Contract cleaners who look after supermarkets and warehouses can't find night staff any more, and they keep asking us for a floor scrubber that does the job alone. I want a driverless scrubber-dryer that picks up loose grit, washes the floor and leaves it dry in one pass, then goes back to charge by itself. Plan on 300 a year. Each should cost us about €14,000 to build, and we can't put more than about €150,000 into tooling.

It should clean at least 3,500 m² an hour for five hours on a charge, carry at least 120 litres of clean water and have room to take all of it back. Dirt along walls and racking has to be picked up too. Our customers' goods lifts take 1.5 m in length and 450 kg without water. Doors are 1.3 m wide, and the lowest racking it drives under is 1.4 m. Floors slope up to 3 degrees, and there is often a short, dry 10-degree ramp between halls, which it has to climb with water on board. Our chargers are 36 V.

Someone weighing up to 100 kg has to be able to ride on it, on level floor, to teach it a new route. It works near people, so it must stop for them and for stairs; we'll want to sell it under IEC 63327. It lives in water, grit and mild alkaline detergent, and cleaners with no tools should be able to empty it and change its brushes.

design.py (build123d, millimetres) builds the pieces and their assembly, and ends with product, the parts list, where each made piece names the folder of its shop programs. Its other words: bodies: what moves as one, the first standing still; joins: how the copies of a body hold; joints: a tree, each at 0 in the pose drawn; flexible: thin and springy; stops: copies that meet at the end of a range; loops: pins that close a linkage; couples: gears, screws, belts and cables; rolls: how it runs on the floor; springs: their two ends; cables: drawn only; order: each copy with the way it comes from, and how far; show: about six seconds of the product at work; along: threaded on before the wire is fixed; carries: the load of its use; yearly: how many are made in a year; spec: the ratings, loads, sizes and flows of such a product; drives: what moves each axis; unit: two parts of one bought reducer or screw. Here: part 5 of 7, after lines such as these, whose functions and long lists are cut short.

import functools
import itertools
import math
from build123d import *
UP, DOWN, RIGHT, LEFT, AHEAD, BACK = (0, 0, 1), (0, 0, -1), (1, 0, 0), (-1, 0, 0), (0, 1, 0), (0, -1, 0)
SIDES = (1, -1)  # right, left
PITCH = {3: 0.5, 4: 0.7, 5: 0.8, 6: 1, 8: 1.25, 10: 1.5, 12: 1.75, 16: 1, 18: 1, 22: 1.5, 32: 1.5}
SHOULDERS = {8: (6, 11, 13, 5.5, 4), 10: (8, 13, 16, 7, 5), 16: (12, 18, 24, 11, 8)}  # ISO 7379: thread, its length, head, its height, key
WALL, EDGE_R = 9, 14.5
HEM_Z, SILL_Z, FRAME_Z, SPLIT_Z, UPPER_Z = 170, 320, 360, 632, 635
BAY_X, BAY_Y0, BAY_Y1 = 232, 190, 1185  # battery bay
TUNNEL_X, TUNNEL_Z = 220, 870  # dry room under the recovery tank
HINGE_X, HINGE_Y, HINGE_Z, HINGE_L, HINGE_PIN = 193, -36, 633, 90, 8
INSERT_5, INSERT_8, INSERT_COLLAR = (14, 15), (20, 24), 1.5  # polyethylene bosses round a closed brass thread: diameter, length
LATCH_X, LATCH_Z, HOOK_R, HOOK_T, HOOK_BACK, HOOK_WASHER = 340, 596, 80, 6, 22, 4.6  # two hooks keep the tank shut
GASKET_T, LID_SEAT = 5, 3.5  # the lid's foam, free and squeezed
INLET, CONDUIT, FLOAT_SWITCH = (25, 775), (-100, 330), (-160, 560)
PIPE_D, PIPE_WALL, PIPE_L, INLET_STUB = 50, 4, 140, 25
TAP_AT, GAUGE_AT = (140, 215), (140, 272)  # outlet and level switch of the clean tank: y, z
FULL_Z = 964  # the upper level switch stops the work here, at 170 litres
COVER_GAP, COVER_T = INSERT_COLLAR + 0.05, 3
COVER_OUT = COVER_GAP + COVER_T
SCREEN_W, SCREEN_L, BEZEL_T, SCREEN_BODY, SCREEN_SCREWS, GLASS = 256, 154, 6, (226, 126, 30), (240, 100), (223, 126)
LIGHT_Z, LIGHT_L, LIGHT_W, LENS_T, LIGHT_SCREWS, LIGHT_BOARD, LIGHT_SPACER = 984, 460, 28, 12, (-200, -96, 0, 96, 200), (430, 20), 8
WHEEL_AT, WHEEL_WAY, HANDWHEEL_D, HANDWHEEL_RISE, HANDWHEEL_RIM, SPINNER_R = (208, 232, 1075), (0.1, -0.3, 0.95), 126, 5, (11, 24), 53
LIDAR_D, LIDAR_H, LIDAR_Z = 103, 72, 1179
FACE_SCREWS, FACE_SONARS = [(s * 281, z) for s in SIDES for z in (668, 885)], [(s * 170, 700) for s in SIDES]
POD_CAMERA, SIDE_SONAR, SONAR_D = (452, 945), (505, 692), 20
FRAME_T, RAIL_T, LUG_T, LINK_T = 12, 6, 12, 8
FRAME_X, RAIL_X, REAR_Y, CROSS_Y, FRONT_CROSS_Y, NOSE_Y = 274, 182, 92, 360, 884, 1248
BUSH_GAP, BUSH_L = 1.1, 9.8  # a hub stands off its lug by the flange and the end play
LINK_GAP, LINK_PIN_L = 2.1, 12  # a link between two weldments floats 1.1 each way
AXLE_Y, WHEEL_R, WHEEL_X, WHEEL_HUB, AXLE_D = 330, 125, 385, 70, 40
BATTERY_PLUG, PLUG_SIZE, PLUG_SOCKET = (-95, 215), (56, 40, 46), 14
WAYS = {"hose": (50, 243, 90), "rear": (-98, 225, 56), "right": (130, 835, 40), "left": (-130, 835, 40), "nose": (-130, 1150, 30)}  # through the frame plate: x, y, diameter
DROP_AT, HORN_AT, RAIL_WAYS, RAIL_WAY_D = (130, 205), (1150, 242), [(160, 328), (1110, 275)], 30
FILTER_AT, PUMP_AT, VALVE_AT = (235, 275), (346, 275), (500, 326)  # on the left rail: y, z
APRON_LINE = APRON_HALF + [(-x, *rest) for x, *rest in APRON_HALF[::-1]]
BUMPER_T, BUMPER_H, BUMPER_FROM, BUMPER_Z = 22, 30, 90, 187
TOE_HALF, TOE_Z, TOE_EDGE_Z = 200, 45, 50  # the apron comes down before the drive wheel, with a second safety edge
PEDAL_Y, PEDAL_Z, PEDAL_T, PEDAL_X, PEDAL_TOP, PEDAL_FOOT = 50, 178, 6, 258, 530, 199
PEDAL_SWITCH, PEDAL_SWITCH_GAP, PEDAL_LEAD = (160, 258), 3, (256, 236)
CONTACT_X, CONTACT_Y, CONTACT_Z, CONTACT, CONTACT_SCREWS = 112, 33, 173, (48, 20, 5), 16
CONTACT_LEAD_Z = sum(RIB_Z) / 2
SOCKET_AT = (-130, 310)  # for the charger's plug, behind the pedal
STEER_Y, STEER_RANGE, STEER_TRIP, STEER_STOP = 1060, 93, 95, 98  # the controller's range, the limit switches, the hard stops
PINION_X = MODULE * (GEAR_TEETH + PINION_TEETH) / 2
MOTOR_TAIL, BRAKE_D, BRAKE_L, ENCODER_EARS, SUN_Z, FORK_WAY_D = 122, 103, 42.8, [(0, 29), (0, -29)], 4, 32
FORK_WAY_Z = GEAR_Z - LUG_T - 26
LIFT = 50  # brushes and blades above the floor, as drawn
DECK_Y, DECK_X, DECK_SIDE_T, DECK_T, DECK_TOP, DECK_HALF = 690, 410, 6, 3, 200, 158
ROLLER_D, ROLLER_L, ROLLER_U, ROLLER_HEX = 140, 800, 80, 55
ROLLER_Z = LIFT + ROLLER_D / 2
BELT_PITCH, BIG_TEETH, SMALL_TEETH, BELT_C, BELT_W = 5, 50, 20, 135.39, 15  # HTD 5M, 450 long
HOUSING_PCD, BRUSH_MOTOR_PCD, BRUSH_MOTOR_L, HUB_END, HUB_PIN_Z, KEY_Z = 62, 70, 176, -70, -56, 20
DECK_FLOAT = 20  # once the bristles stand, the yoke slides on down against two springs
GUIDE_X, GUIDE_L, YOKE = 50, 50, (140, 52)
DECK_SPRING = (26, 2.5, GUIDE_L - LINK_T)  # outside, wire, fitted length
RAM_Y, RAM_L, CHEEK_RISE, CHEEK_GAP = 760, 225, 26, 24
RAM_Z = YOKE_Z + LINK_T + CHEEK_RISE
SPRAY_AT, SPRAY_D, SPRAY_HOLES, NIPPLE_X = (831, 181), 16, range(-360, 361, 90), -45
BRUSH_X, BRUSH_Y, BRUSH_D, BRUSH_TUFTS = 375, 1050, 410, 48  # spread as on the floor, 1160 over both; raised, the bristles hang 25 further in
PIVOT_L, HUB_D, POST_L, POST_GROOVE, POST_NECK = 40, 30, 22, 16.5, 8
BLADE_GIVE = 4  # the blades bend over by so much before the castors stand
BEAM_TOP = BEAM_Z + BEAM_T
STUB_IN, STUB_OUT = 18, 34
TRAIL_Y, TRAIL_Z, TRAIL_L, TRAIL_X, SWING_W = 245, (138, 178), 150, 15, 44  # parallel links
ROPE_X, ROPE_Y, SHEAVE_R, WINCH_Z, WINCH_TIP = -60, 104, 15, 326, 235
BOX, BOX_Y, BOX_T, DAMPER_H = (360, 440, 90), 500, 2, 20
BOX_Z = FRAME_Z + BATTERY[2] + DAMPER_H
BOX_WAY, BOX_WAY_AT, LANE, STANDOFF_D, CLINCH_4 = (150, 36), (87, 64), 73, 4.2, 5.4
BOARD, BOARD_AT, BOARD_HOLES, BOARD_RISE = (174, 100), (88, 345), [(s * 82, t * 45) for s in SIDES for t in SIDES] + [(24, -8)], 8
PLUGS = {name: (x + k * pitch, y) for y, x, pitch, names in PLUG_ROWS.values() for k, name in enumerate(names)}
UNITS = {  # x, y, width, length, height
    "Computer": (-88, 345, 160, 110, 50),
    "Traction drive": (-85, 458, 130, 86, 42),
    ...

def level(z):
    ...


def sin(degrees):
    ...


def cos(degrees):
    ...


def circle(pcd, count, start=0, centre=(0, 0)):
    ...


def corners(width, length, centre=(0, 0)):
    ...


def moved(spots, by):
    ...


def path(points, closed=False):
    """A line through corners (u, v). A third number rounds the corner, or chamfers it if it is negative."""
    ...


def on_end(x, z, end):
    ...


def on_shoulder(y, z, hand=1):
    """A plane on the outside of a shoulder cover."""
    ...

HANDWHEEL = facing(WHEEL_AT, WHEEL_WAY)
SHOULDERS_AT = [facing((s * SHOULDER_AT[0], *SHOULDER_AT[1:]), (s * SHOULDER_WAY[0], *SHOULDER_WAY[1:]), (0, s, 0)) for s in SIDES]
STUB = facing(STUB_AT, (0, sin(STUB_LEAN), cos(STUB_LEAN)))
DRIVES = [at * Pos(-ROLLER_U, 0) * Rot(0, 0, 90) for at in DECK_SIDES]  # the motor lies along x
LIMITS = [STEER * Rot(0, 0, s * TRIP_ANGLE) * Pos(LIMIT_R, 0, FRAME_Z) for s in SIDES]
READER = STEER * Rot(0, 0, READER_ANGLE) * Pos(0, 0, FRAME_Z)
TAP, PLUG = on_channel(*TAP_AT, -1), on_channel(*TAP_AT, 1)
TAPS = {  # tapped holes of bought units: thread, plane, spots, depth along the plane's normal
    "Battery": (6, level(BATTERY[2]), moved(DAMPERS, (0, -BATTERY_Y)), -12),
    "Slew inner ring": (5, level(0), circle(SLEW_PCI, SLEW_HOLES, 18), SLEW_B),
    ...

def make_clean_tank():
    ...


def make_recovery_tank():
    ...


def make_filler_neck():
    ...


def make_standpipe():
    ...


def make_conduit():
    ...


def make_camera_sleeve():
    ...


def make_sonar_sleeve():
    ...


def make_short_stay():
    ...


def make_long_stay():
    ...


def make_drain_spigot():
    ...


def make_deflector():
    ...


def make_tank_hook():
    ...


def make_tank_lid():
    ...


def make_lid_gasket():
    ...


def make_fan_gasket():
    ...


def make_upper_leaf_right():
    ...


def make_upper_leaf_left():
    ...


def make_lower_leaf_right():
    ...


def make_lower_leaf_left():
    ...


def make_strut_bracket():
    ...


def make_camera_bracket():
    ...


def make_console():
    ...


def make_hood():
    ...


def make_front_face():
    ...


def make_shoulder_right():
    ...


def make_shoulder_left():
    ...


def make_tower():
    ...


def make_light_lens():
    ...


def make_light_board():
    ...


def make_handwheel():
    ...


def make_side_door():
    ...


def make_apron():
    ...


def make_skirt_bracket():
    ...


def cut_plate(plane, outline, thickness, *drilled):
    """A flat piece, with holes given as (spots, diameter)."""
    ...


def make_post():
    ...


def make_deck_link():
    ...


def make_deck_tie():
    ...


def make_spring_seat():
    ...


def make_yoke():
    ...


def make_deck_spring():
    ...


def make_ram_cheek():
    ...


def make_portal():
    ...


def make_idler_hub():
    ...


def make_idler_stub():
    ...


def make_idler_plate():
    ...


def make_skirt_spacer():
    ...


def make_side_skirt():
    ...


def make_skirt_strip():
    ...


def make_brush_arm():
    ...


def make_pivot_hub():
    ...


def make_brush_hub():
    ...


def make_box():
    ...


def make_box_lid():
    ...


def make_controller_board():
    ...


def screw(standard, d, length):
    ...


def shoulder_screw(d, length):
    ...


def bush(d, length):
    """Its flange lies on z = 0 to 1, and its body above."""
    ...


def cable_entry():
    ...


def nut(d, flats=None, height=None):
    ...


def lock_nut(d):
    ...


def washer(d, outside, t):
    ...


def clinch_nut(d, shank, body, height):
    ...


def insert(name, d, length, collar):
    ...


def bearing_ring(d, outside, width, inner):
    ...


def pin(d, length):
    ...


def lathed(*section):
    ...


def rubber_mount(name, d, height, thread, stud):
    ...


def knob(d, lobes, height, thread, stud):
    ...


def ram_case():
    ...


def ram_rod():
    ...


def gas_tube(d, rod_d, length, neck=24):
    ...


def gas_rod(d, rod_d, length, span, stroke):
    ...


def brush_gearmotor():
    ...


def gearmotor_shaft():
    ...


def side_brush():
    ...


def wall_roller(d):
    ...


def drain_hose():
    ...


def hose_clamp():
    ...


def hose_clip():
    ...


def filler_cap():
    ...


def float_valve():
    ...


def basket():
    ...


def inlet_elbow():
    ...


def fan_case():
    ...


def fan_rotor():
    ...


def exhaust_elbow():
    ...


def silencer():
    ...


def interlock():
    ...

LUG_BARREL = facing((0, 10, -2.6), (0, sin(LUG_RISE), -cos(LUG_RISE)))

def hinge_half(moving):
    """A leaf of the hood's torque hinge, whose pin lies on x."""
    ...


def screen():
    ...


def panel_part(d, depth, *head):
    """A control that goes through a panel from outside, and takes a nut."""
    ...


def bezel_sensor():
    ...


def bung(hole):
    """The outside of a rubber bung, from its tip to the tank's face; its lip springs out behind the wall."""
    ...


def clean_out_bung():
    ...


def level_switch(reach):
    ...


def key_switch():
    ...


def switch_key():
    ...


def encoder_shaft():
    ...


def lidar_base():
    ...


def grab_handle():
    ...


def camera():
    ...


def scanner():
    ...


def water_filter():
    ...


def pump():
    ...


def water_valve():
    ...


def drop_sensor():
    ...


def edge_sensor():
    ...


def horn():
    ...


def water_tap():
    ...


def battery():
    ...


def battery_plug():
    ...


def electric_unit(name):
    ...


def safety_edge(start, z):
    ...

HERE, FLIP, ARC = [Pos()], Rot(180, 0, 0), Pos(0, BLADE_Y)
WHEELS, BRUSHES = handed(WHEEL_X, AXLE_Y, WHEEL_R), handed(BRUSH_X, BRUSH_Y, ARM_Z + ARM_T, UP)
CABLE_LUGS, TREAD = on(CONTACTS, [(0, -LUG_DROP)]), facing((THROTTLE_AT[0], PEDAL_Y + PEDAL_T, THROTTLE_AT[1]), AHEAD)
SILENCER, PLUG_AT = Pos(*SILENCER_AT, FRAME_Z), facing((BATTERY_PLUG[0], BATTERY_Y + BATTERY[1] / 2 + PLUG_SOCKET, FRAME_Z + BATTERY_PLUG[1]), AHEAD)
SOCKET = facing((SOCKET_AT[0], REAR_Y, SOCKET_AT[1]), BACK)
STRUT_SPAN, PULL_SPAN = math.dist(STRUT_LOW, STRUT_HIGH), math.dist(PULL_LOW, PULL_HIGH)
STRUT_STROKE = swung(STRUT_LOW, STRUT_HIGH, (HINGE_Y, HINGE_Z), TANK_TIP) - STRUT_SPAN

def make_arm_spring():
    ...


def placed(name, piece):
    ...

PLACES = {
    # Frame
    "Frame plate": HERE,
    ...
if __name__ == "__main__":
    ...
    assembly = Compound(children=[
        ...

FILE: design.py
        *placed("Idler plate", make_idler_plate()),  # Idler plate
        *placed("Idler stub", make_idler_stub()),  # Idler stub
        *placed("Idler hub", make_idler_hub()),  # Idler hub
        *placed("Idler bearing outer ring", bearing_ring(15, 32, 9, False)),  # Idler bearing outer ring
        *placed("Idler bearing inner ring", bearing_ring(15, 32, 9, True)),  # Idler bearing inner ring
        *placed("Idler washer", washer(6.4, 18, 1.6)),  # Idler washer
        *placed("Idler screw", screw("ISO7380", 6, 12)),  # Idler screw
        *placed("Idler knob", knob(32, 6, 20, 6, 12)),  # Idler knob
        *placed("Skirt spacer", make_skirt_spacer()),  # Skirt spacer
        *placed("Side skirt", make_side_skirt()),  # Side skirt
        *placed("Skirt strip", make_skirt_strip()),  # Skirt strip
        *placed("Skirt screw", lathed((0, -12), (2.5, -12, -0.5), (2.5, 0), (10, 0, -0.4), (10, 4, -0.4), (0, 4))),  # Skirt screw
        *placed("Deck link", make_deck_link()),  # Deck link
        *placed("Deck tie", make_deck_tie()),  # Deck tie
        *placed("Deck bush", bush(10, BUSH_L)),  # Deck bush
        *placed("Link pin", shoulder_screw(10, LINK_PIN_L)),  # Link pin
        *placed("Deck pin", shoulder_screw(10, LINK_PIN_L)),  # Deck pin
        *placed("Spring seat", make_spring_seat()),  # Spring seat
        *placed("Spring sleeve", washer(10.5, 20, DECK_SPRING[2] - DECK_FLOAT)),  # Spring sleeve
        *placed("Deck spring", make_deck_spring()),  # Deck spring
        *placed("Guide pin", shoulder_screw(10, GUIDE_L)),  # Guide pin
        *placed("Yoke", make_yoke()),  # Yoke
        *placed("Yoke cheek", make_ram_cheek()),  # Yoke cheek
        *placed("Yoke pin", shoulder_screw(10, 40)),  # Yoke pin
        *placed("Yoke washer", washer(8.4, 16, 1.6)),  # Yoke washer
        *placed("Yoke nut", lock_nut(8)),  # Yoke nut
        *placed("Portal", make_portal()),  # Portal
        *placed("Portal cheek", make_ram_cheek()),  # Portal cheek
        *placed("Portal screw", screw("ISO4762", 8, 20)),  # Portal screw
        *placed("Portal pin", shoulder_screw(10, 40)),  # Portal pin
        *placed("Portal washer", washer(8.4, 16, 1.6)),  # Portal washer
        *placed("Portal nut", lock_nut(8)),  # Portal nut
        *placed("Deck actuator", ram_case()),  # Deck actuator
        *placed("Deck actuator rod", ram_rod()),  # Deck actuator rod
        *placed("Brush arm", make_brush_arm()),  # Brush arm
        *placed("Arm hub", make_pivot_hub()),  # Arm hub
        *placed("Arm bush", bush(16, 17)),  # Arm bush
        *placed("Arm pin", shoulder_screw(16, PIVOT_L)),  # Arm pin
        *placed("Arm nut", nut(12, 18, 6)),  # Arm nut
        *placed("Arm post", make_post()),  # Arm post
        *placed("Deck post", make_post()),  # Deck post
        *placed("Arm spring", make_arm_spring()),  # Arm spring
        *placed("Brush gearmotor", brush_gearmotor()),  # Brush gearmotor
        *placed("Gearmotor shaft", gearmotor_shaft()),  # Gearmotor shaft
        *placed("Gearmotor screw", screw("ISO7380", 5, 16)),  # Gearmotor screw
        *placed("Brush hub", make_brush_hub()),  # Brush hub
        *placed("Brush pin", pin(4, 24)),  # Brush pin
        *placed("Side brush", side_brush()),  # Side brush
        *placed("Brush drive pin", pin(6, 14)),  # Brush drive pin
        *placed("Brush knob", knob(25, 6, 16, 5, 15)),  # Brush knob
        *placed("Guard roller", wall_roller(60)),  # Guard roller
        *placed("Guard roller pin", shoulder_screw(10, 20)),  # Guard roller pin
        *placed("Guard roller nut", nut(8)),  # Guard roller nut
        *placed("Clean tank", make_clean_tank()),  # Clean tank
        *placed("Lower insert", insert("Insert", *INSERT_8, 0)),  # Lower insert
        *placed("Switch insert", insert("Small insert", *INSERT_5, INSERT_COLLAR)),  # Switch insert
        *placed("Tank switch", interlock()),  # Tank switch
        *placed("Switch screw", screw("ISO7380", 5, 20)),  # Switch screw
        *placed("Tank hook", make_tank_hook()),  # Tank hook
        *placed("Hook washer", washer(10, 20, HOOK_WASHER)),  # Hook washer
        *placed("Hook pin", shoulder_screw(10, 10)),  # Hook pin
        *placed("Tank screw", screw("ISO4762", 8, 25)),  # Tank screw
        *placed("Filler neck", make_filler_neck()),  # Filler neck
        *placed("Filler cap", filler_cap()),  # Filler cap
        *placed("Rest pad", lathed((0, -WALL - 5), *bung(10), (15, 0), (15, UPPER_Z - SPLIT_Z), (0, UPPER_Z - SPLIT_Z))),  # Rest pad
        *placed("Clean level switch", level_switch(47)),  # Clean level switch
        *placed("Drain plug", lathed((0, -WALL - 5), *bung(20), (15, 0), (15, 4, 1), (5, 4), (7, 12, 2), (0, 12))),  # Drain plug
        *placed("Water tap", water_tap()),  # Water tap
        *placed("Water filter", water_filter()),  # Water filter
        *placed("Pump", pump()),  # Pump
        *placed("Water valve", water_valve()),  # Water valve
        *placed("Drop sensor", drop_sensor()),  # Drop sensor
        *placed("Horn", horn()),  # Horn
        *placed("Rail screw", screw("ISO7380", 4, 8)),  # Rail screw
        *placed("Drop screw", screw("ISO7380", 4, 8)),  # Drop screw
        *placed("Scanner", scanner()),  # Scanner
        *placed("Scanner screw", screw("ISO4762", 4, 12)),  # Scanner screw
        *placed("Edge sensor", edge_sensor()),  # Edge sensor
        *placed("Edge sensor screw", screw("ISO4762", 4, 12)),  # Edge sensor screw
        *placed("Lower leaf right", make_lower_leaf_right()),  # Lower leaf right
        *placed("Lower leaf left", make_lower_leaf_left()),  # Lower leaf left
        *placed("Lower leaf washer", washer(8.4, 16, 1.6)),  # Lower leaf washer
        *placed("Lower leaf screw", screw("ISO7380", 8, 20)),  # Lower leaf screw
        *placed("Hinge pin", shoulder_screw(HINGE_PIN, HINGE_L)),  # Hinge pin
        *placed("Hinge washer", washer(6.4, 12, 1.6)),  # Hinge washer
        *placed("Hinge nut", lock_nut(6)),  # Hinge nut
        *placed("Skirt bracket", make_skirt_bracket()),  # Skirt bracket
        *placed("Bracket screw", screw("ISO7380", 8, 16)),  # Bracket screw
        *placed("Nose screw", screw("ISO7380", 8, 16)),  # Nose screw
        *placed("Side door", make_side_door()),  # Side door
        *placed("Apron", make_apron()),  # Apron
        *placed("Door screw", screw("ISO7380", 5, 8)),  # Door screw
        *placed("Bumper", safety_edge(BUMPER_FROM, HEM_Z + 2)),  # Bumper
        *placed("Toe edge", safety_edge(path(APRON_LINE).length / 2 - TOE_HALF + 4, TOE_EDGE_Z)),  # Toe edge
        *placed("Battery", battery()),  # Battery
        *placed("Battery screw", screw("ISO4762", 8, 16)),  # Battery screw
        *placed("Battery plug", battery_plug()),  # Battery plug
        *placed("Silencer", silencer()),  # Silencer
        *placed("Silencer screw", screw("ISO4762", 6, 12)),  # Silencer screw
        *placed("Damper", rubber_mount("Damper", 25, DAMPER_H, 6, 10)),  # Damper
        *placed("Box", make_box()),  # Box
        *placed("Box screw", screw("ISO7380", 6, 10)),  # Box screw
        *placed("Box nut", clinch_nut(4, CLINCH_4, 7.9, 2)),  # Box nut
        *placed("Cable entry", cable_entry()),  # Cable entry
        *placed("Box lid", make_box_lid()),  # Box lid
        *placed("Lid screw", screw("ISO7380", 4, 6)),  # Lid screw
        *placed("Standoff", washer(3, STANDOFF_D, BOARD_RISE)),  # Standoff
        *placed("Controller board", make_controller_board()),  # Controller board
        *placed("Board screw", screw("ISO7380", 3, 6)),  # Board screw
        *placed("Computer", electric_unit("Computer")),  # Computer
        *placed("Traction drive", electric_unit("Traction drive")),  # Traction drive
        *placed("Cleaning drive", electric_unit("Cleaning drive")),  # Cleaning drive
        *placed("Steering drive", electric_unit("Steering drive")),  # Steering drive
        *placed("Converter 24 V", electric_unit("Converter 24 V")),  # Converter 24 V
        *placed("Converter 12 V", electric_unit("Converter 12 V")),  # Converter 12 V
        *placed("Fuse block", electric_unit("Fuse block")),  # Fuse block
        *placed("Charge diode", electric_unit("Charge diode")),  # Charge diode
        *placed("Key relay", electric_unit("Key relay")),  # Key relay
        *placed("Drive fuses", electric_unit("Drive fuses")),  # Drive fuses
        *placed("Contactor", electric_unit("Contactor")),  # Contactor
        *placed("Safety relay", electric_unit("Safety relay")),  # Safety relay
        *placed("Router", electric_unit("Router")),  # Router
        *placed("Inertial unit", electric_unit("Inertial unit")),  # Inertial unit
        *placed("Unit screw", screw("ISO7380", 4, 8)),  # Unit screw
        *placed("Recovery tank", make_recovery_tank()),  # Recovery tank
        *placed("Upper insert", insert("Insert", *INSERT_8, 0)),  # Upper insert
        *placed("Small insert", insert("Small insert", *INSERT_5, INSERT_COLLAR)),  # Small insert
        *placed("Lid insert", insert("Lid insert", *INSERT_5, LID_SEAT)),  # Lid insert
        *placed("Standpipe", make_standpipe()),  # Standpipe
        *placed("Conduit", make_conduit()),  # Conduit
        *placed("Camera sleeve", make_camera_sleeve()),  # Camera sleeve
        *placed("Sonar sleeve", make_sonar_sleeve()),  # Sonar sleeve
        *placed("Short stay", make_short_stay()),  # Short stay
        *placed("Long stay", make_long_stay()),  # Long stay
        *placed("Clean-out bung", clean_out_bung()),  # Clean-out bung
        *placed("Drain spigot", make_drain_spigot()),  # Drain spigot
        *placed("Drain hose", drain_hose()),  # Drain hose
        *placed("Hose clamp", hose_clamp()),  # Hose clamp
        *placed("Hose clip", hose_clip()),  # Hose clip
        *placed("Clip screw", screw("ISO7380", 5, 10)),  # Clip screw
        *placed("Float valve", float_valve()),  # Float valve
        *placed("Basket", basket()),  # Basket
        *placed("Inlet elbow", inlet_elbow()),  # Inlet elbow
        *placed("Full level switch", level_switch(FULL_Z - TUNNEL_Z)),  # Full level switch
        *placed("Fan gasket", make_fan_gasket()),  # Fan gasket
        *placed("Fan", fan_case()),  # Fan
        *placed("Fan rotor", fan_rotor()),  # Fan rotor
        *placed("Fan screw", screw("ISO4762", 8, 25)),  # Fan screw
        *placed("Exhaust elbow", exhaust_elbow()),  # Exhaust elbow
        *placed("Lid gasket", make_lid_gasket()),  # Lid gasket
        *placed("Tank lid", make_tank_lid()),  # Tank lid
        *placed("Deflector", make_deflector()),  # Deflector
        *placed("Lid knob", knob(25, 6, 16, 5, 15)),  # Lid knob
        *placed("Upper leaf right", make_upper_leaf_right()),  # Upper leaf right
        *placed("Upper leaf left", make_upper_leaf_left()),  # Upper leaf left
        *placed("Upper leaf washer", washer(8.4, 16, 1.6)),  # Upper leaf washer
        *placed("Upper leaf screw", screw("ISO7380", 8, 30)),  # Upper leaf screw
        *placed("Keeper", shoulder_screw(10, 20)),  # Keeper
        *placed("Switch magnet", interlock()),  # Switch magnet
        *placed("Magnet screw", screw("ISO7380", 5, 20)),  # Magnet screw
        *placed("Strut bracket", make_strut_bracket()),  # Strut bracket
        *placed("Strut bracket screw", screw("ISO4762", 8, 20)),  # Strut bracket screw
        *placed("Strut tube", gas_tube(22, 10, 290, 32)),  # Strut tube
        *placed("Strut rod", gas_rod(22, 10, 290, STRUT_SPAN, STRUT_STROKE)),  # Strut rod
        *placed("Upper strut pin", shoulder_screw(8, 10)),  # Upper strut pin
        *placed("Strut nut", nut(6)),  # Strut nut
        *placed("Lower strut pin", shoulder_screw(8, 10)),  # Lower strut pin
        *placed("Camera bracket", make_camera_bracket()),  # Camera bracket
        *placed("Camera bracket screw", screw("ISO7380", 8, 16)),  # Camera bracket screw
        *placed("Camera", camera()),  # Camera
        *placed("Camera screw", screw("ISO7380", 3, 8)),  # Camera screw
        *placed("Grab handle", grab_handle()),  # Grab handle
        *placed("Handle screw", screw("ISO4762", 8, 20)),  # Handle screw
        *placed("Console", make_console()),  # Console
        *placed("Front face", make_front_face()),  # Front face
        *placed("Shoulder right", make_shoulder_right()),  # Shoulder right
        *placed("Shoulder left", make_shoulder_left()),  # Shoulder left
        *placed("Cover screw", screw("ISO7380", 5, 12)),  # Cover screw
        *placed("Face washer", washer(5, 11, 1)),  # Face washer
        *placed("Face screw", screw("ISO7380", 5, 12)),  # Face screw
        *placed("Front sonar", bezel_sensor()),  # Front sonar
        *placed("Side sonar", bezel_sensor()),  # Side sonar
        *placed("Side camera", bezel_sensor()),  # Side camera
        *placed("Hood", make_hood()),  # Hood
        *placed("Hood hinge", hinge_half(False)),  # Hood hinge
        *placed("Hood hinge leaf", hinge_half(True)),  # Hood hinge leaf
        *placed("Hinge screw", screw("ISO7380", 5, 16)),  # Hinge screw
        *placed("Hood screw", screw("ISO7380", 4, 12)),  # Hood screw
        *placed("Hood nut", lock_nut(4)),  # Hood nut
        *placed("Tower", make_tower()),  # Tower
        *placed("Tower screw", screw("ISO4762", 4, 12)),  # Tower screw
        *placed("Tower nut", lock_nut(4)),  # Tower nut
        *placed("Lidar", lidar_base()),  # Lidar
        *placed("Lidar window", lathed((0, 22), (LIDAR_D / 2 - 1, 22), (LIDAR_D / 2 - 1, 59), (0, 59))),  # Lidar window
        *placed("Lidar cap", lathed((0, 59), (LIDAR_D / 2, 59), (LIDAR_D / 2, LIDAR_H, 3), (0, LIDAR_H))),  # Lidar cap
        *placed("Lidar washer", washer(6.4, 18, 1.6)),  # Lidar washer
        *placed("Lidar screw", screw("ISO7380", 6, 12)),  # Lidar screw
        *placed("Screen", screen()),  # Screen
        *placed("Screen glass", cut_plate(level(BEZEL_T - 1), corners(*GLASS), 1)),  # Screen glass
        *placed("Screen screw", screw("ISO7380", 3, 8)),  # Screen screw
        *placed("Light lens", make_light_lens()),  # Light lens
        *placed("Light spacer", washer(3.2, 6, LIGHT_SPACER)),  # Light spacer
        *placed("Light board", make_light_board()),  # Light board
        *placed("Light screw", screw("ISO7380", 3, 16)),  # Light screw
        *placed("Stop button", panel_part(22, 45, (15, 0), (15, 9, 2), (9, 9), (9, 15), (0, 15))),  # Stop button
        *placed("Stop button head", lathed((0, 15), (20, 15, 1), (20, 23, 3), (9, 27, 20), (0, 27))),  # Stop button head
        *placed("Key switch", key_switch()),  # Key switch
        *placed("Key", switch_key()),  # Key
        *placed("Start button", panel_part(16, 30, (10, 0), (10, 2, 1), (7, 2), (7, 4, 1), (0, 4))),  # Start button
        *placed("Direction switch", panel_part(16, 30, (10, 0), (10, 3, 1), (3, 6), (4.5, 24, 3), (0, 24))),  # Direction switch
        *placed("Large panel nut", nut(22, 27, 4)),  # Large panel nut
        *placed("Small panel nut", nut(16, 19, 3)),  # Small panel nut
        *placed("Handwheel encoder", lathed((0, -34), (16, -34, 2), (16, -COVER_T), (8, -COVER_T), (8, HANDWHEEL_RISE - 1), (5.05, HANDWHEEL_RISE - 1), (5.05, -20.1), (0, -20.1))),  # Handwheel encoder
        *placed("Handwheel shaft", encoder_shaft()),  # Handwheel shaft
        *placed("Handwheel", make_handwheel()),  # Handwheel
        *placed("Handwheel washer", washer(5.3, 20, 1.5)),  # Handwheel washer
        *placed("Handwheel screw", screw("ISO7380", 5, 10)),  # Handwheel screw
        *placed("Spinner", lathed((0, 10), (2.5, 10), (2.5, 0), (8.5, 0), (8, 6), (6, 16, 8), (15, 26, 6), (15, 40, 9), (0, 42))),  # Spinner
        *placed("Spinner screw", screw("ISO7380", 5, 10)),  # Spinner screw
    ])

# What the pieces are

BLACK, DARK, GREY, WHITE, COVER, RUBBER = "#191a1b paint", "#1d1e20 plastic", "#8b8f90 plastic", "#ecebee plastic", "#e7e6ec plastic", "black rubber"
PAINTED, PLATED, STAINLESS, ALUMINIUM = ("mild steel S235", BLACK), ("mild steel S235", "zinc steel"), ("stainless steel 304", "stainless steel"), ("aluminium 6061-T6", "aluminium")
STRONG = ("structural steel S355", BLACK)
REAR_WHEEL, DRIVE_WHEEL = "polyurethane wheel 250 x 60, for two bearings 6205, 1200 kg", "drive wheel 250 x 74 with a non-marking solid rubber tyre, six bolts, 400 kg"
SLEW = "bolted crossed roller bearing 80 x 165 x 22, static 50.9 kN"
SERVO = "servo gearmotor 36 V 200 W, 3000 rpm, planetary 30:1, with encoder"
REDUCER, MOTOR = "planetary wheel reducer 25:1, with taper roller bearings and lip seal", "brushless motor 36 V 800 W, 3000 rpm, with thermistor and a steel brake face"
BRAKE = "spring-applied brake 8 N m, 24 V 25 W, keyed bore 14, 103 x 42.8, with latching hand release"
BATTERY_NAME = "LiFePO4 battery 36 V 200 Ah in a steel case, with fuse, protection board, thermistors, CAN and a 175 A quick plug"
SAFETY_EDGE = "safety edge 30 x 22, two normally closed channels, self-adhesive"
ROLLER_MOTOR, GEARMOTOR = "DC motor 36 V 560 W, 2000 rpm, with thermal cut-out", "DC gear motor 36 V 80 W, 25:1, 120 rpm, IP65, shaft end tapped M5"
RAM_NAME, WINCH = "electric linear actuator 24 V, 1500 N, stroke 70, self-locking, Hall sensor", "electric linear actuator 24 V, 500 N, stroke 80, self-locking, flange mount"
STRUT, PULL_SPRING = "gas spring with eyes 10/22, stroke 200, length 710, 220 N, locks when fully out", "gas traction spring with eyes 8/19, stroke 50, 600 N"
CASTOR, TORQUE_HINGE = "swivel castor 50 x 18, stem M8 x 15, 40 kg", "torque hinge 80 x 56, 4 N m"
FAN_NAME, LIDAR_NAME, SCREEN_NAME = "vacuum motor 36 V 600 W with three-stage fan, 16 kPa, with thermal cut-out", "3D lidar, 16 lines, 103 x 72, 12 V 8 W", "touch screen 10.1 inch, 12 V 8 W"
STOP_BUTTON, KEY_SWITCH, STEER_ENCODER = "low mushroom switch for the emergency stop, metal bezel, 22 hole, 2 NC", "panel key switch 22 mm, 2 positions, 2 NO", "rotary encoder with friction detent, 3.3 V, bush M16, shaft 10"


def made(folder, material, finish, *threads):
    return {"folder": folder, "material": material, "finish": finish, **({"threads": list(threads)} if threads else {})}


def bought(name, material, finish, grams, *threads):
    return {"bought": name, "material": material, "finish": finish, "grams": grams, **({"threads": list(threads)} if threads else {})}


def standard(name, finish="stainless steel"):
    return {"bought": name, "finish": finish}


def male(d, z0, z1):
    return {"male": True, "d": d, "pitch": PITCH[d], "from": [0, 0, z0], "to": [0, 0, z1]}


def female(d, spot, z0, z1, plane=Plane.XY):
    return {"male": False, "d": d, "pitch": PITCH[d], "from": list(plane.from_local_coords((*spot, z0))), "to": list(plane.from_local_coords((*spot, z1)))}


def tapped(name):
    d, plane, spots, depth = TAPS[name]
    return [female(d, spot, 0, depth, plane) for spot in spots]


def shouldered(d, length, grams):
    thread, run = SHOULDERS[d][:2]
    return bought(f"hexagon socket head shoulder screw {d} x {length}, M{thread}, ISO 7379", "stainless steel 304", "stainless steel", grams, male(thread, 0, -run))


def rubber_bush(hole, grams):
    return bought(f"push-in rubber grommet for a {hole} hole", "rubber EPDM", RUBBER, grams)


BUSH_10, BUSH_16 = [bought(f"flanged plain bush {size}, plastic", "filled PA6", "dark grey plastic", grams) for size, grams in (("10 x 12 x 9.8", 0.7), ("16 x 18 x 17", 1.7))]
INSERT = bought("weld-in boss 20 x 24, with a closed M8 brass thread moulded in", "HDPE", DARK, 19, *tapped("Insert"))
SMALL_INSERT = bought("weld-in boss 14 x 15, with a closed M5 brass thread moulded in, collar 1.5", "HDPE", WHITE, 6, *tapped("Small insert"))
LARGE_WASHER = bought("large washer ISO 7093 6.4 x 18 x 1.6", "stainless steel 304", "stainless steel", 2.8)
STAR_KNOB = bought("star knob 32, M6x12 stud, DIN 6336", "PA6 and steel", "#e0a43c plastic", 12, male(6, 0, -12))
KEY_20 = bought("parallel key DIN6885 A 5 x 5 x 20", "steel C45", "steel", 3.7)
SONAR = bought("ultrasonic sensor 24 V, CAN, 20, flush", "aluminium and PBT", "#f2f2f2 plastic", 12)
HANDS, LEVELS, ROWS = ("right", "left"), ("lower", "upper"), ("rear", "front")


def every(*names):
    return [f"{name}-{k + 1}" for name in names for k in range(len(PLACES[name]))]


def half(k, *names):
    """The right, lower or rear copies (0), or the others (1)."""
    return [copy for name in names for n, copy in enumerate(every(name)) if 2 * n // len(PLACES[name]) == k]


def joined(how, *couples):
    """Each copy of the first piece with the copy of the second that lies in the same share of its list."""
    return [[a, every(second)[n * len(PLACES[second]) // len(PLACES[first])], how] for first, second in couples for n, a in enumerate(every(first))]


def joint(name, base, body, at, axis, kind="hinge", **more):
    return {"name": name, "type": kind, "on": base, "moves": body, "at": list(at.position if isinstance(at, Location) else at), "axis": list(axis), **more}

def loop(a, b, at):
    return {"between": [a, b], "at": list(at), "axis": list(RIGHT)}


def drive(name, fixed, moving, rated, peak, speed, **more):
    return {"joint": name, "by": [fixed, moving], "rated": rated, "peak": peak, "speed": speed, **more}


def heading(at, way=UP):
    return tuple(round(v, 4) for v in (at * Pos(way)).position - at.position)


def put(names, travel=40, way=UP, only=None):
    """Steps for the copies of a piece, or of a unit's pieces ("A + B"). The way is in the piece's own frame."""
    names, steps = names.split(" + "), {}
    for n, at in enumerate(PLACES[names[0]]):
        if only is None or n in only:
            steps.setdefault(heading(at, way), []).extend(f"{name}-{n + 1}" for name in names)
    return [{"put": copies, "from": list(source), "travel": travel} for source, copies in steps.items()]


def led(name, *paths):
    """One step a copy, each along straight moves from its place outward; the left copies' moves are mirrored if one path is given."""
    hands = [math.copysign(1, at.position.X + 0.1) if len(paths) == 1 else 1 for at in PLACES[name]]
    return [{"put": [copy], "path": [[hand * x, y, z] for x, y, z in paths[n % len(paths)]]} for n, (copy, hand) in enumerate(zip(every(name), hands))]


def singly(some):
    return [{**step, "put": [copy]} for step in some for copy in step["put"]]


def steps(*lists):
    return [step for some in lists for step in some]


def aside(name, way, travel, *lists):
    """A group that is built on the bench and then put on, from one way or, without a travel, along a path."""
    return [{"group": name, "steps": steps(*lists)}, {"put": [f"@{name}"], **({"from": list(way), "travel": travel} if travel else {"path": way})}]


def cable(d, finish, *route, bend=3.6, step=45):
    """Along corners, each rounded to so many diameters. A body's name stands before the corners that it carries."""
    body, points = "frame", []
    for item in route:
        body, points = (item, points) if isinstance(item, str) else (body, points + [(body, Vector(item))])
    ways = [(b[1] - a[1]).normalized() for a, b in zip(points, points[1:])]
    stations = [(*points[0], ways[0])]
    for (body, point), before, after in zip(points[1:], ways, ways[1:]):
        turn, inward = before.get_angle(after), (after - before * after.dot(before)).normalized()
        r = bend * d * max(1, 12 / turn)
        centre, count = point - before * r * sin(turn / 2) / cos(turn / 2) + inward * r, math.ceil(turn / step - 0.05)
        stations += [(body, centre + (before * sin(a) - inward * cos(a)) * r, before * cos(a) + inward * sin(a)) for k in range(count + 1) for a in [turn * k / max(count, 1)]]
    stations.append((*points[-1], ways[-1]))
    kept = [b for a, b in zip([None] + stations, stations) if a is None or (a[1] - b[1]).length > 1]
    return {"d": d, "finish": finish, "through": [[body, [round(v, 2) for v in point], [round(v, 4) for v in way]] for body, point, way in kept]}


def link_group(kind, k, way, travel):
    return aside(f"{LEVELS[k]} {kind.lower()} links", way, travel, put(f"{kind} tie", only=[k]), put(f"{kind} link", 20, RIGHT, [2 * k]), put(f"{kind} link", 20, LEFT, [2 * k + 1]), put(f"{kind} bush", 12, DOWN, range(4 * k, 4 * k + 4)))


def roller_steps(k):
    one, two, four, out = [k], [2 * k, 2 * k + 1], range(4 * k, 4 * k + 4), heading(DRIVES[k])
    drive_end = [put("Bearing housing", only=one), put("Drive bearing outer ring + Drive bearing inner ring", 12, UP, two[:1]), put("Drive bearing outer ring + Drive bearing inner ring", 12, DOWN, two[1:]), put("Roller shaft", 80, only=one)]
    idler_end = [put("Idler hub", only=one), put("Idler bearing outer ring + Idler bearing inner ring", 12, UP, two[:1]), put("Idler bearing outer ring + Idler bearing inner ring", 12, DOWN, two[1:])]
    return steps(
        aside(f"{ROWS[k]} spindle", out, 50, *drive_end), put("Housing screw", 15, only=four), put("Drive hub", 35, DOWN, one), put("Hub pin", 55, only=one),
        put("Roller motor + Roller rotor", 44, DOWN, one), put("Roller motor screw", 18, only=four), put("Roller key", 10, RIGHT, one),
        put("Roller pulley", 30, only=one), put("Roller set screw", 15, only=one), put("Motor key", 6, RIGHT, one), put("Motor pulley", 30, only=one), put("Motor set screw", 10, only=one),
        [{"put": [f"Belt-{k + 1}"], "in_place": "wound"}],  # an endless belt, slipped on while the motor is low in its slots
        put("Roller brush", 830, DOWN if k == 0 else UP, one),
        aside(f"{ROWS[k]} idler", heading(DRIVES[1 - k]), 80, put("Idler plate", only=one), put("Idler stub", 10, DOWN, one), aside(f"{ROWS[k]} idler hub", out, 45, *idler_end), put("Idler washer", 5, only=one), put("Idler screw", 15, only=one)),
    )


def brush_steps(k):
    one = [k]
    arm = [put("Brush arm", only=one), put("Arm hub", 40, only=one), put("Arm bush", 20, DOWN, [2 * k, 2 * k + 1]), put("Arm post", 10, only=one), put("Guard roller", 25, only=one), put("Guard roller pin", 40, only=one), put("Guard roller nut", 10, only=one)]
    motor = [put("Brush gearmotor + Gearmotor shaft", 30, only=one), put("Gearmotor screw", 20, only=range(4 * k, 4 * k + 4)), put("Brush hub", 20, DOWN, one), put("Brush pin", 30, only=one), put("Brush drive pin", 20, DOWN, range(3 * k, 3 * k + 3))]
    return aside(f"{HANDS[k]} brush arm", DOWN, 60, *arm, *motor)


FRAME_STEPS = steps(
    put("Frame plate"), put("Rail", 20, DOWN), put("Cross plate", 220, DOWN), put("Front cross plate", 140, DOWN), put("Rear plate", 20, BACK), put("Bumper bar", 20, DOWN), put("Axle", 700), put("Link pad", 20, AHEAD), put("Swing lug", 20, AHEAD), put("Sheave hanger", 20, DOWN),
    put("Strut lug", 20), put("Pull lug", 20, BACK), put("Pedal cheek", 20, BACK), put("Pedal ledge", 30, BACK), put("Pedal bush", 12, DOWN),
    *[put(f"{way} grommet", 15) for way in ("Rear", "Deck", "Nose", "Hose", "Rail", "Lead")],
    put("Water filter", 20), put("Pump", 20), put("Water valve", 20), put("Horn", 20), put("Rail screw", 80),
    put("Pedal switch", 40), led("Pedal switch nut", [(0, -40, 0)], [(0, 30, 0), (0, 0, -150)]), singly(put("Drop sensor", 20)), singly(put("Drop screw", 30)),
)
# The reducer's sun and the brake's hub come loose. Each is pressed on at the bench with the shaft's other end on the anvil, so no bearing takes the force.
MOTOR_STEPS = steps(put("Traction motor + Traction rotor"), put("Brake key", 10, RIGHT), put("Brake hub", 60), put("Traction key", 10, RIGHT), put("Reducer sun", 35, DOWN))
DRIVE_STEPS = steps(
    put("Slew outer ring + Slew inner ring", 30, DOWN), put("Slew screw", 30), put("Steering gear", 20, DOWN), aside("fork", DOWN, 20, put("Fork top"), put("Fork leg", 20, BACK), put("Fork grommet", 15)), put("Fork screw", 60),
    put("Steering servo + Servo shaft", 60), put("Servo screw", 20), put("Pinion key", 10, RIGHT), put("Pinion", 35, DOWN), put("Pinion washer", 5), put("Pinion screw", 15),
    put("Quill", 20), put("Steering flag", 40), put("Quill screw", 32), put("Encoder ring", 20), put("Encoder reader", 40), put("Reader screw", 15), put("Limit switch", 15), put("Limit screw", 25), put("Stop screw", 15),
    put("Reducer case + Reducer output", 20, DOWN), put("Reducer screw", 30), aside("traction motor", RIGHT, 90, MOTOR_STEPS), put("Motor screw", 25), put("Brake", 60), put("Brake screw", 55), put("Wheel encoder", 20), put("Encoder screw", 10),
    put("Drive rim + Drive tyre", 90, DOWN), put("Wheel screw", 25),
    *[aside(f"{hand} rear wheel", heading(WHEELS[k]), 75, put("Rear wheel + Rear tyre", only=[k]), put("Wheel bearing outer ring + Wheel bearing inner ring", 20, DOWN, [2 * k]), put("Wheel bearing outer ring + Wheel bearing inner ring", 20, UP, [2 * k + 1])) for k, hand in enumerate(HANDS)],
    put("Axle cap", 10), put("Axle screw", 25),
)
REAR_STEPS = steps(
    put("Squeegee actuator + Squeegee actuator rod", 150, AHEAD), led("Actuator screw", *[[(0, 0, -15), (0, y, 0), (0, 0, -300)] for y in (-30, 60, -30, 60)]), put("Sheave", 15), put("Sheave pin", 30), put("Rope keeper", 34),
    aside("swing arm", [[0, 0, -26], [0, -400, 0]], None, put("Swing arm"), put("Swing hub", 40), put("Swing cheek", 20, DOWN), put("Swing bush", 20, DOWN)), put("Swing pin", 60), led("Swing nut", [(0, 0, 10), (0, 60, 0), (0, 0, -300)]),
    aside("carrier", DOWN, 90, put("Carrier"), put("Carrier cheek", 20)), link_group("Trail", 0, UP, 70), link_group("Trail", 1, UP, 30), singly(put("Trail pin", 27)), singly(put("Carrier pin", 27)), put("Rope eye", 12),
    put("Charging socket", 36), put("Socket nut", 32), put("Rear sonar", 10), put("Pedal buffer", 10), put("Cowl", 20, BACK), put("Cowl screw", 15),
    aside("pedal", BACK, 70, put("Pedal"), put("Knuckle", 20, DOWN), put("Pedal crank", 10, LEFT), put("Throttle pad", 10), put("Throttle", 10), put("Throttle screw", 30), put("Pedal mat", 10, DOWN)), put("Pedal pin", 27), put("Pedal spring tube + Pedal spring rod", 20, LEFT), put("Crank pin", 25), put("Pull pin", 25),
    led("Contact block", [(0, 0, -42), (0, 110, 0), (0, 0, -150)]), put("Contact block screw", 20),
    *[aside(f"{hand} contact", BACK, 40, put("Contact pad", only=[k]), put("Cable lug", 10, DOWN, [k]), put("Lug screw", 8, only=[k])) for k, hand in enumerate(HANDS)], put("Contact screw", 20),
    put("Scanner", 20, DOWN), put("Scanner screw", 15), put("Edge sensor", 20), put("Edge sensor screw", 35),
)
DECK_STEPS = steps(
    put("Deck hood"), put("Spray bar", 30, DOWN), put("Spray nipple", 45), put("Deck side", 20), put("Deck lug", 20), put("Brush lug", 20, AHEAD), aside("tray rack", BACK, 20, put("Tray rail"), put("Tray hanger", 70, BACK)), put("Spring seat", 20),
    put("Spring sleeve", 20), put("Deck spring", 30), aside("yoke", UP, 20, put("Yoke"), put("Yoke cheek", 20)), put("Guide pin", 70),
    roller_steps(0), roller_steps(1), put("Idler knob", 15), put("Belt guard", 45), put("Guard screw", 12), put("Skirt spacer", 10), put("Side skirt", 10), put("Skirt strip", 10), put("Skirt screw", 15),
    put("Deck post", 10), brush_steps(0), brush_steps(1), put("Arm pin", 60), put("Arm nut", 10), put("Side brush", 10, DOWN), put("Brush knob", 20), led("Arm spring", [(60, 26, 0)]),
    link_group("Deck", 0, UP, 90), link_group("Deck", 1, UP, 40), singly(put("Deck pin", 27)),
)
BOX_STEPS = steps(put("Box"), put("Box nut", 5), put("Standoff", 10, DOWN), put("Cable entry", 5), *[put(name, 100) for name in UNITS], put("Unit screw", 10), put("Controller board", 100), put("Board screw", 10))
CONSOLE_STEPS = steps(
    put("Console"), put("Screen + Screen glass", 40), put("Screen screw", 10), put("Tower", 20), put("Tower screw", 85), put("Tower nut", 12), put("Lidar + Lidar window + Lidar cap", 30), put("Lidar washer", 70), put("Lidar screw", 70),
    put("Light lens", 20), put("Light spacer", 10, DOWN), put("Light board", 10, DOWN), put("Light screw", 18), put("Stop button + Stop button head", 50), put("Key switch + Key", 45), put("Start button", 35), put("Direction switch", 35), put("Large panel nut", 50),
    put("Handwheel encoder + Handwheel shaft", 35, DOWN), put("Small panel nut", 35), aside("handwheel", tuple(HANDWHEEL.z_dir), 25, put("Handwheel"), put("Spinner", 12), put("Spinner screw", 25)), put("Handwheel washer", 15), put("Handwheel screw", 15),
)
TANK_STEPS = steps(
    put("Recovery tank"), put("Standpipe", 145, DOWN), put("Conduit", 100), put("Camera sleeve", 190), put("Sonar sleeve", 240), put("Short stay", 85, DOWN), put("Long stay", 170, DOWN), put("Drain spigot", 55), put("Upper insert", 30), put("Small insert", 20), put("Lid insert", 20),
    put("Clean-out bung", 16), put("Keeper", 15), put("Switch magnet", 10), put("Magnet screw", 22),
    put("Float valve", 130), put("Basket", 120), put("Full level switch", 115), put("Inlet elbow", 25, DOWN), aside("fan", DOWN, 10, put("Fan + Fan rotor"), put("Fan gasket", 10)), put("Fan screw", 30), put("Exhaust elbow", 26, RIGHT),
    aside("lid", UP, 80, put("Tank lid"), put("Deflector", 10, DOWN), put("Lid gasket", 80, DOWN)), put("Lid knob", 18), put("Strut bracket", 10, DOWN), put("Strut bracket screw", 25),
    aside("cameras", DOWN, 10, put("Camera bracket"), put("Camera", 10), put("Camera screw", 10)), put("Camera bracket screw", 20),
    put("Upper leaf right", 20, BACK), put("Upper leaf left", 20, BACK), put("Upper leaf washer", 15), put("Upper leaf screw", 35), put("Hose clip", 10), put("Clip screw", 12), put("Hose clamp", 26),
    [{"put": ["Drain hose-1"], "in_place": "threaded"}],  # pushed on its spigot and bent into its groove
    aside("console", UP, 90, CONSOLE_STEPS),
    *[aside(f"{hand} shoulder", tuple(SHOULDERS_AT[k].z_dir), 30, put(f"Shoulder {hand}"), put("Side sonar", 15, only=[k]), put("Side camera", 15, only=[k])) for k, hand in enumerate(HANDS)], put("Cover screw", 15),
    put("Grab handle", 10), put("Handle screw", 45), aside("hood", UP, 20, put("Hood"), put("Hood hinge + Hood hinge leaf", 10), put("Hood screw", 15), put("Hood nut", 10)), put("Hinge screw", 20),
)
SQUEEGEE_STEPS = steps(
    put("Beam"), put("Rear wall", 10, DOWN), put("Front wall", 10, DOWN), put("Beam end", 40, DOWN), put("Rear blade", 60, DOWN), put("Blade pin", 12), put("Front blade", 60, DOWN), put("Front band", 35, DOWN), put("Band screw", 15),
    aside("rear band", DOWN, 60, put("Rear band"), put("Band clamp", 10)), put("Clamp screw", 32),
    put("Port gasket", 5), put("Port washer", 5), aside("port", UP, 10, put("Port"), put("Port stub", 36)), put("Port screw", 15), put("End roller", 10), put("End roller pin", 40), put("Castor spacer", 10), put("Castor plate", 10, BACK), put("Castor screw", 30), put("Castor stem + Castor fork + Castor wheel", 20, DOWN), put("Castor nut", 15),
)
SQUEEGEE_DROP = LIFT + BLADE_GIVE
TRAIL_ANGLE = math.degrees(math.asin(SQUEEGEE_DROP / TRAIL_L))

# Wiring
# Rails: 36 V from the battery, through its quick plug and the 125 A main fuse; 36 V for the drives, 110 A at most, through the contactor
#   and a fuse for each (traction 60 A, cleaning 80 A, steering 25 A); 24 V 10 A and 12 V 10 A from the two converters, through the
#   key relay; 3.3 V on the controller board. With the key off the computer shuts down, and 30 s later the relay cuts both converters.
#   The charger's socket has a fuse of its own; a diode keeps the dock's contacts dead until the dock feeds them.
# Traction drive (60 A peak): motor by 3 x 4 mm2, wheel encoder. Steering drive (20 A peak): servo by a hybrid cable, encoder reader.
# Cleaning drive: two roller motors and the fan by 2 x 4 mm2 each, two side brush motors by 2 x 1 mm2.
# Controller board, 24 V: bridges for both lift actuators (3.6 A); switches for brake, pump, valve, lamp and horn; inputs for the limit, edge,
#   drop and level switches, the deck actuator's Hall sensor, key, start, direction, handwheel, throttle and pedal switch;
#   CAN to the computer, the three drives and the six sonars. The Hall sensor sets the deck springs, and so 50 to 80 kg on the brushes.
# Computer, 12 V: both lidars, four cameras, screen, router, inertial unit and the battery's CAN.
# Stop button, bumper with toe edge, tank switch and the scanner's field open the safety relay on two channels, and so does the mat when
#   a rider leaves it. The relay drops the contactor, which cuts every drive, and takes the 24 V from the controller's outputs: the brake
#   falls in and the valve shuts. Only Start resets it; while Start is held it mutes the edges, to back away. The horn sounds before a start.
# The machine drives itself only with the pedal folded. A rider must stand on the mat and press the throttle; he gets 1 m/s, and is
#   refused on more than 2 degrees, which the inertial unit reads. Reverse is held to 0.3 m/s.
# Red and black cables have one core, orange and grey ones and the pedal's two black ones all the cores of their circuit. The harness's plugs and ties, the rope's
#   thimbles, the cuffs of the stretch suction hose and the ear clamps of the water hoses are left out
PLUS, MINUS, POWER, SIGNAL, HOSE = "red rubber", "black rubber", "orange rubber", "grey rubber", "#c9d3d6 plastic"
LANE_Z, CEILING_Z, LOOP_Z, LOOP_Y = BOX_Z + LANE, TUNNEL_Z - 42, BOX_Z - 85, BAY_Y0 + 14


def socket(name, u=0):
    x, y, width, length, height = UNITS[name]
    return x + u, y - length / 2 + 8, BOX_Z + BOX_T + height - 4


def header(name):
    return BOARD_AT[0] + PLUGS[name][0], BOARD_AT[1] + PLUGS[name][1], BOX_Z + BOARD_RISE + 1.6


def link_in_box(d, finish, a, b, z=LANE_Z):
    return cable(d, finish, a, (*a[:2], z), (*b[:2], z), b)


def out_ahead(d, finish, start, x, y, *route, z=LANE_Z):
    """Out of the box's front, and down from x, y."""
    return cable(d, finish, start, (*start[:2], z), (x, y, z), *route)


def down_behind(d, finish, start, lane, *route):
    """Out of the box's rear, and down through the frame plate."""
    x, y = moved([lane], WAYS["rear"])[0]
    return cable(d, finish, start, (*start[:2], LANE_Z), *[(x + 66, 296, LANE_Z)] * (start[0] > 0), (x, y + 10, LANE_Z), (x, y, 470), *[(x, y, p) if isinstance(p, int) else p for p in route])


def to_tank(d, finish, start, x, *route):
    """Out of the box's rear, and through a hanging loop that lets the tank tip."""
    y = LOOP_Y + 7.4 * max(d, 6)
    return cable(d, finish, start, (*start[:2], LANE_Z), (x, y, LANE_Z), (x, y, LOOP_Z), (x, LOOP_Y, LOOP_Z), "tank", (x, LOOP_Y, CEILING_Z), *route)


def to_console(d, finish, start, x, lane, z, *route):
    spot = [*circle(26, 8, 0, CONDUIT), CONDUIT][lane]
    return to_tank(d, finish, start, x, (*spot, CEILING_Z), (*spot, z), *route)


def into(plane, depth, lead=24):
    """The last two corners of a cable that meets a part's back along its axis."""
    return plane.offset(-depth - lead).origin, plane.offset(-depth).origin


def to_fork(d, finish, start, x, y, *route):
    """Down the quill, where it twists, out through the fork's leg, and on below the scanner; the route is in x and z."""
    return out_ahead(d, finish, start, x, 780, (x, 780, 600), (0, STEER_Y + y, 600), "fork", *[(u, STEER_Y + y, z) for u, z in ((0, FORK_WAY_Z), *route)])


def to_deck(d, start, hand, lane, z, *route):
    x, y = hand * (WAYS["right"][0] + lane), WAYS["right"][1]
    return out_ahead(d, POWER, start, x * (0.9 if hand > 0 else 0.5), 775, (x, y, 560), (x, y, z), *route)


def to_nose(d, finish, start, x, lane, z, *route):
    spot = moved([lane], WAYS["nose"])[0]
    return out_ahead(d, finish, start, x, 790, (x, 790, 620), (*spot, 620), (*spot, z), *route)


def to_contact(hand):
    """The last corners of a charging lead: through the rear plate, down between its ribs and into its lug."""
    barrel = Plane(CABLE_LUGS[SIDES.index(hand)] * LUG_BARREL.location)
    return (hand * CONTACT_X, 150, CONTACT_LEAD_Z), (hand * CONTACT_X, REAR_Y - 14, CONTACT_LEAD_Z), barrel.offset(25).origin, barrel.offset(14).origin


def to_pedal(start, lane, k, height, to):
    """Through the right rail and the rear plate, in a loop beside the pedal's pin, up its edge and along its tread to x."""
    (y, high), (x, z), edge, low = RAIL_WAYS[0], PEDAL_LEAD, PEDAL_X + 13 + 4.4 * k, PEDAL_Z - 20
    x, y = x + 4.2 * k - 2.1, y + 5 * k
    frame = [(-70, y + 10, 300), (100, y + 10, 300), (150, y, high), (x, y, high), (x, y, z), (x, REAR_Y - 16, z), (edge, REAR_Y - 16, low), (edge, PEDAL_Y - 4, low)]
    return down_behind(4, MINUS, start, lane, 300, *frame, "pedal", (edge, PEDAL_Y + height, to[1]), (to[0], PEDAL_Y + height, to[1]))


SIDE_CAMERAS, NOSE_SONARS = [on_shoulder(*POD_CAMERA, hand) for hand in SIDES], [on_end(*spot, 1).offset(COVER_OUT) for spot in FACE_SONARS]
WATER_X, WATER_Z = -RAIL_X - RAIL_T - 28, FILTER_AT[1] + 25
PLUG_TOP = [PLUG_AT.from_local_coords((u, -PLUG_SIZE[1] / 2, w)) for u, w in ((-12, 31), (12, 31), (0, 23))]  # plus, minus, CAN
CABLES = [
    # Lift rope and hoses
    cable(3, "stainless steel", "squeegee", (ROPE_X, ROPE_Y, BEAM_TOP + RAIL_T + 26), "frame", (ROPE_X, ROPE_Y, WINCH_Z), "winch rod", (ROPE_X, WINCH_TIP, WINCH_Z), bend=SHEAVE_R / 3),
    cable(42, RUBBER, "squeegee", STUB.offset(STUB_OUT).origin, STUB.offset(104).origin, "frame", (WAYS["hose"][0], 254, 262), "tank", (WAYS["hose"][0], 254, 834), (INLET[0], 560, TUNNEL_Z - INLET_STUB - 35), (INLET[0], INLET[1] - 60, TUNNEL_Z - INLET_STUB - 35), bend=3.1, step=18),
    cable(12, HOSE, TAP.offset(42).origin, TAP.offset(97).origin, (WATER_X, TAP_AT[0], WATER_Z), (WATER_X, FILTER_AT[0] - 40, WATER_Z), bend=3.2, step=23),
    cable(12, HOSE, (WATER_X, FILTER_AT[0] + 40, WATER_Z), (WATER_X, PUMP_AT[0] - 46, WATER_Z)),
    cable(12, HOSE, (WATER_X, PUMP_AT[0] + 46, WATER_Z), (WATER_X, PUMP_AT[0] + 62, WATER_Z), (WATER_X + 10, VALVE_AT[0] - 35, VALVE_AT[1]), (WATER_X + 10, VALVE_AT[0] - 19, VALVE_AT[1])),
    cable(12, HOSE, (WATER_X + 10, VALVE_AT[0] + 19, VALVE_AT[1]), (WATER_X + 10, 630, VALVE_AT[1]), "deck", (WATER_X + 10, 715, 272), (NIPPLE_X, SPRAY_AT[0], 272), (NIPPLE_X, SPRAY_AT[0], SPRAY_AT[1] + 43)),
    # Battery and charging contacts
    *[out_ahead(9, colour, socket("Fuse block", u), pole.X, pole.Y, pole) for colour, u, pole in zip((PLUS, MINUS), (-34, -24), PLUG_TOP)],
    out_ahead(4, SIGNAL, socket("Computer", 30), PLUG_TOP[2].X, PLUG_TOP[2].Y, PLUG_TOP[2]),
    down_behind(7, MINUS, socket("Fuse block", -14), (-14, 8), 290, *to_contact(-1)),
    link_in_box(7, PLUS, socket("Fuse block", -5), socket("Charge diode", 23)),
    down_behind(9, POWER, socket("Fuse block", 37), (0, 0), SOCKET_AT[1], *into(SOCKET, 33, 30)),
    down_behind(7, PLUS, socket("Charge diode", -20), (10, 14), 296, (-CONTACT_X + 24, 150, 296), (CONTACT_X, 150, 296), *to_contact(1)),
    # In the box
    link_in_box(9, PLUS, socket("Fuse block", 4), socket("Contactor", -18), BOX_Z + 86),
    link_in_box(9, PLUS, socket("Contactor", 8), socket("Drive fuses", 48), BOX_Z + 86), link_in_box(9, MINUS, socket("Fuse block", 14), socket("Drive fuses", 34), BOX_Z + 76),
    *[link_in_box(d, PLUS, socket("Drive fuses", u), socket(name, v), BOX_Z + 84) for d, u, name, v in ((8, -34, "Traction drive", 52), (8, -20, "Cleaning drive", -56), (6, -48, "Steering drive", 38))],
    *[link_in_box(d, MINUS, socket("Drive fuses", u), socket(name, v), BOX_Z + 76) for d, u, name, v in ((8, 10, "Traction drive", 16), (8, 22, "Cleaning drive", 66), (6, -2, "Steering drive", -24))],
    link_in_box(5, POWER, socket("Fuse block", 22), socket("Key relay", -15), BOX_Z + 66),
    *[link_in_box(5, POWER, socket("Key relay", u), socket(name, -38), BOX_Z + 66) for u, name in ((-5, "Converter 24 V"), (5, "Converter 12 V"))],
    link_in_box(5, POWER, socket("Converter 24 V", 10), header("supply")), link_in_box(4, POWER, socket("Converter 24 V", 30), socket("Safety relay", -14)),
    link_in_box(5, POWER, socket("Converter 12 V", -20), socket("Computer", 70)), link_in_box(4, POWER, socket("Converter 12 V", 30), socket("Router", 25)),
    link_in_box(4, SIGNAL, socket("Safety relay", -8), socket("Contactor", 20)), link_in_box(4, SIGNAL, socket("Safety relay", 12), header("safety")),
    link_in_box(4, SIGNAL, socket("Computer", 62), header("computer")), link_in_box(4, SIGNAL, header("drives"), socket("Cleaning drive", 25)),
    link_in_box(4, SIGNAL, socket("Cleaning drive", -70), socket("Traction drive", 40)), link_in_box(4, SIGNAL, socket("Traction drive", 30), socket("Steering drive", 26)),
    link_in_box(5, SIGNAL, socket("Computer", 54), socket("Router", -25)), link_in_box(4, SIGNAL, socket("Computer", 46), socket("Inertial unit")),
    # Traction and steering
    to_fork(9, POWER, socket("Traction drive", -10), -100, -6, (104, FORK_WAY_Z), (104, WHEEL_R + 68)),
    to_fork(5, POWER, header("brake"), 64, 3, (92, FORK_WAY_Z), (148, 205), (148, WHEEL_R + BRAKE_D / 2)),
    to_fork(5, SIGNAL, socket("Traction drive", 0), -88, 9, (92, FORK_WAY_Z), (173, 186), (173, WHEEL_R + 21)),
    out_ahead(8, POWER, socket("Steering drive", 14), -76, 780, (-76, 780, 575), (PINION_X, 900, FRAME_Z + 153), (PINION_X, STEER_Y - 44, FRAME_Z + 153)),
    out_ahead(4, SIGNAL, socket("Steering drive", -10), -115, 785, (-115, 785, 610), *into(Plane(READER * Pos(60, 0, 32) * FLIP), 0, 200)),
    *[out_ahead(4, SIGNAL, header(name), x, 785, (x, 785, 585), *into(Plane(at * Pos(0, 0, 12) * FLIP), 0, 213)) for name, x, at in zip(("front limit", "rear limit"), (96, 90), LIMITS)],
    # Deck, side brushes and lifts
    to_deck(8, socket("Cleaning drive", 40), 1, -7, 262, "deck", (262, WAYS["right"][1], 258), (262, DECK_Y - ROLLER_U + 46, ROLLER_Z + BELT_C)),
    to_deck(8, socket("Cleaning drive", -44), -1, -7, 255, "deck", (-160, DECK_Y + ROLLER_U, 255), (DECK_SIDE_T + BRUSH_MOTOR_L - DECK_X, DECK_Y + ROLLER_U, 255)),
    *[to_deck(5, socket("Cleaning drive", u), s, 7, 280, "deck", (s * 300, WAYS["right"][1], 280), f"{hand} brush arm", (s * 300, BRUSH_Y, 250), (s * (BRUSH_X - 28.5), BRUSH_Y, 250)) for s, hand, u in zip(SIDES, HANDS, (54, -34))],
    out_ahead(5, POWER, header("deck lift"), 76, 790, (76, 790, 560), (0, 880, 540), "deck actuator", (0, 880, RAM_Z + RAM_L - 30), (0, RAM_Y + 60, RAM_Z + RAM_L - 30)),
    out_ahead(4, SIGNAL, header("deck sensor"), 82, 790, (82, 790, 560), (0, 886, 532), "deck actuator", (0, 886, RAM_Z + RAM_L - 38), (0, RAM_Y + 60, RAM_Z + RAM_L - 38)),
    down_behind(5, POWER, header("squeegee lift"), (-4, 18), WINCH_Z, (ROPE_X - 43, 324, WINCH_Z)),
    # Water and the sensors on the frame
    down_behind(4, POWER, header("pump"), (-4, -16), 334, (-150, RAIL_WAYS[0][0], 334), (-212, RAIL_WAYS[0][0], 334), (-212, PUMP_AT[0], 338), (-212, PUMP_AT[0], PUMP_AT[1] + 45)),
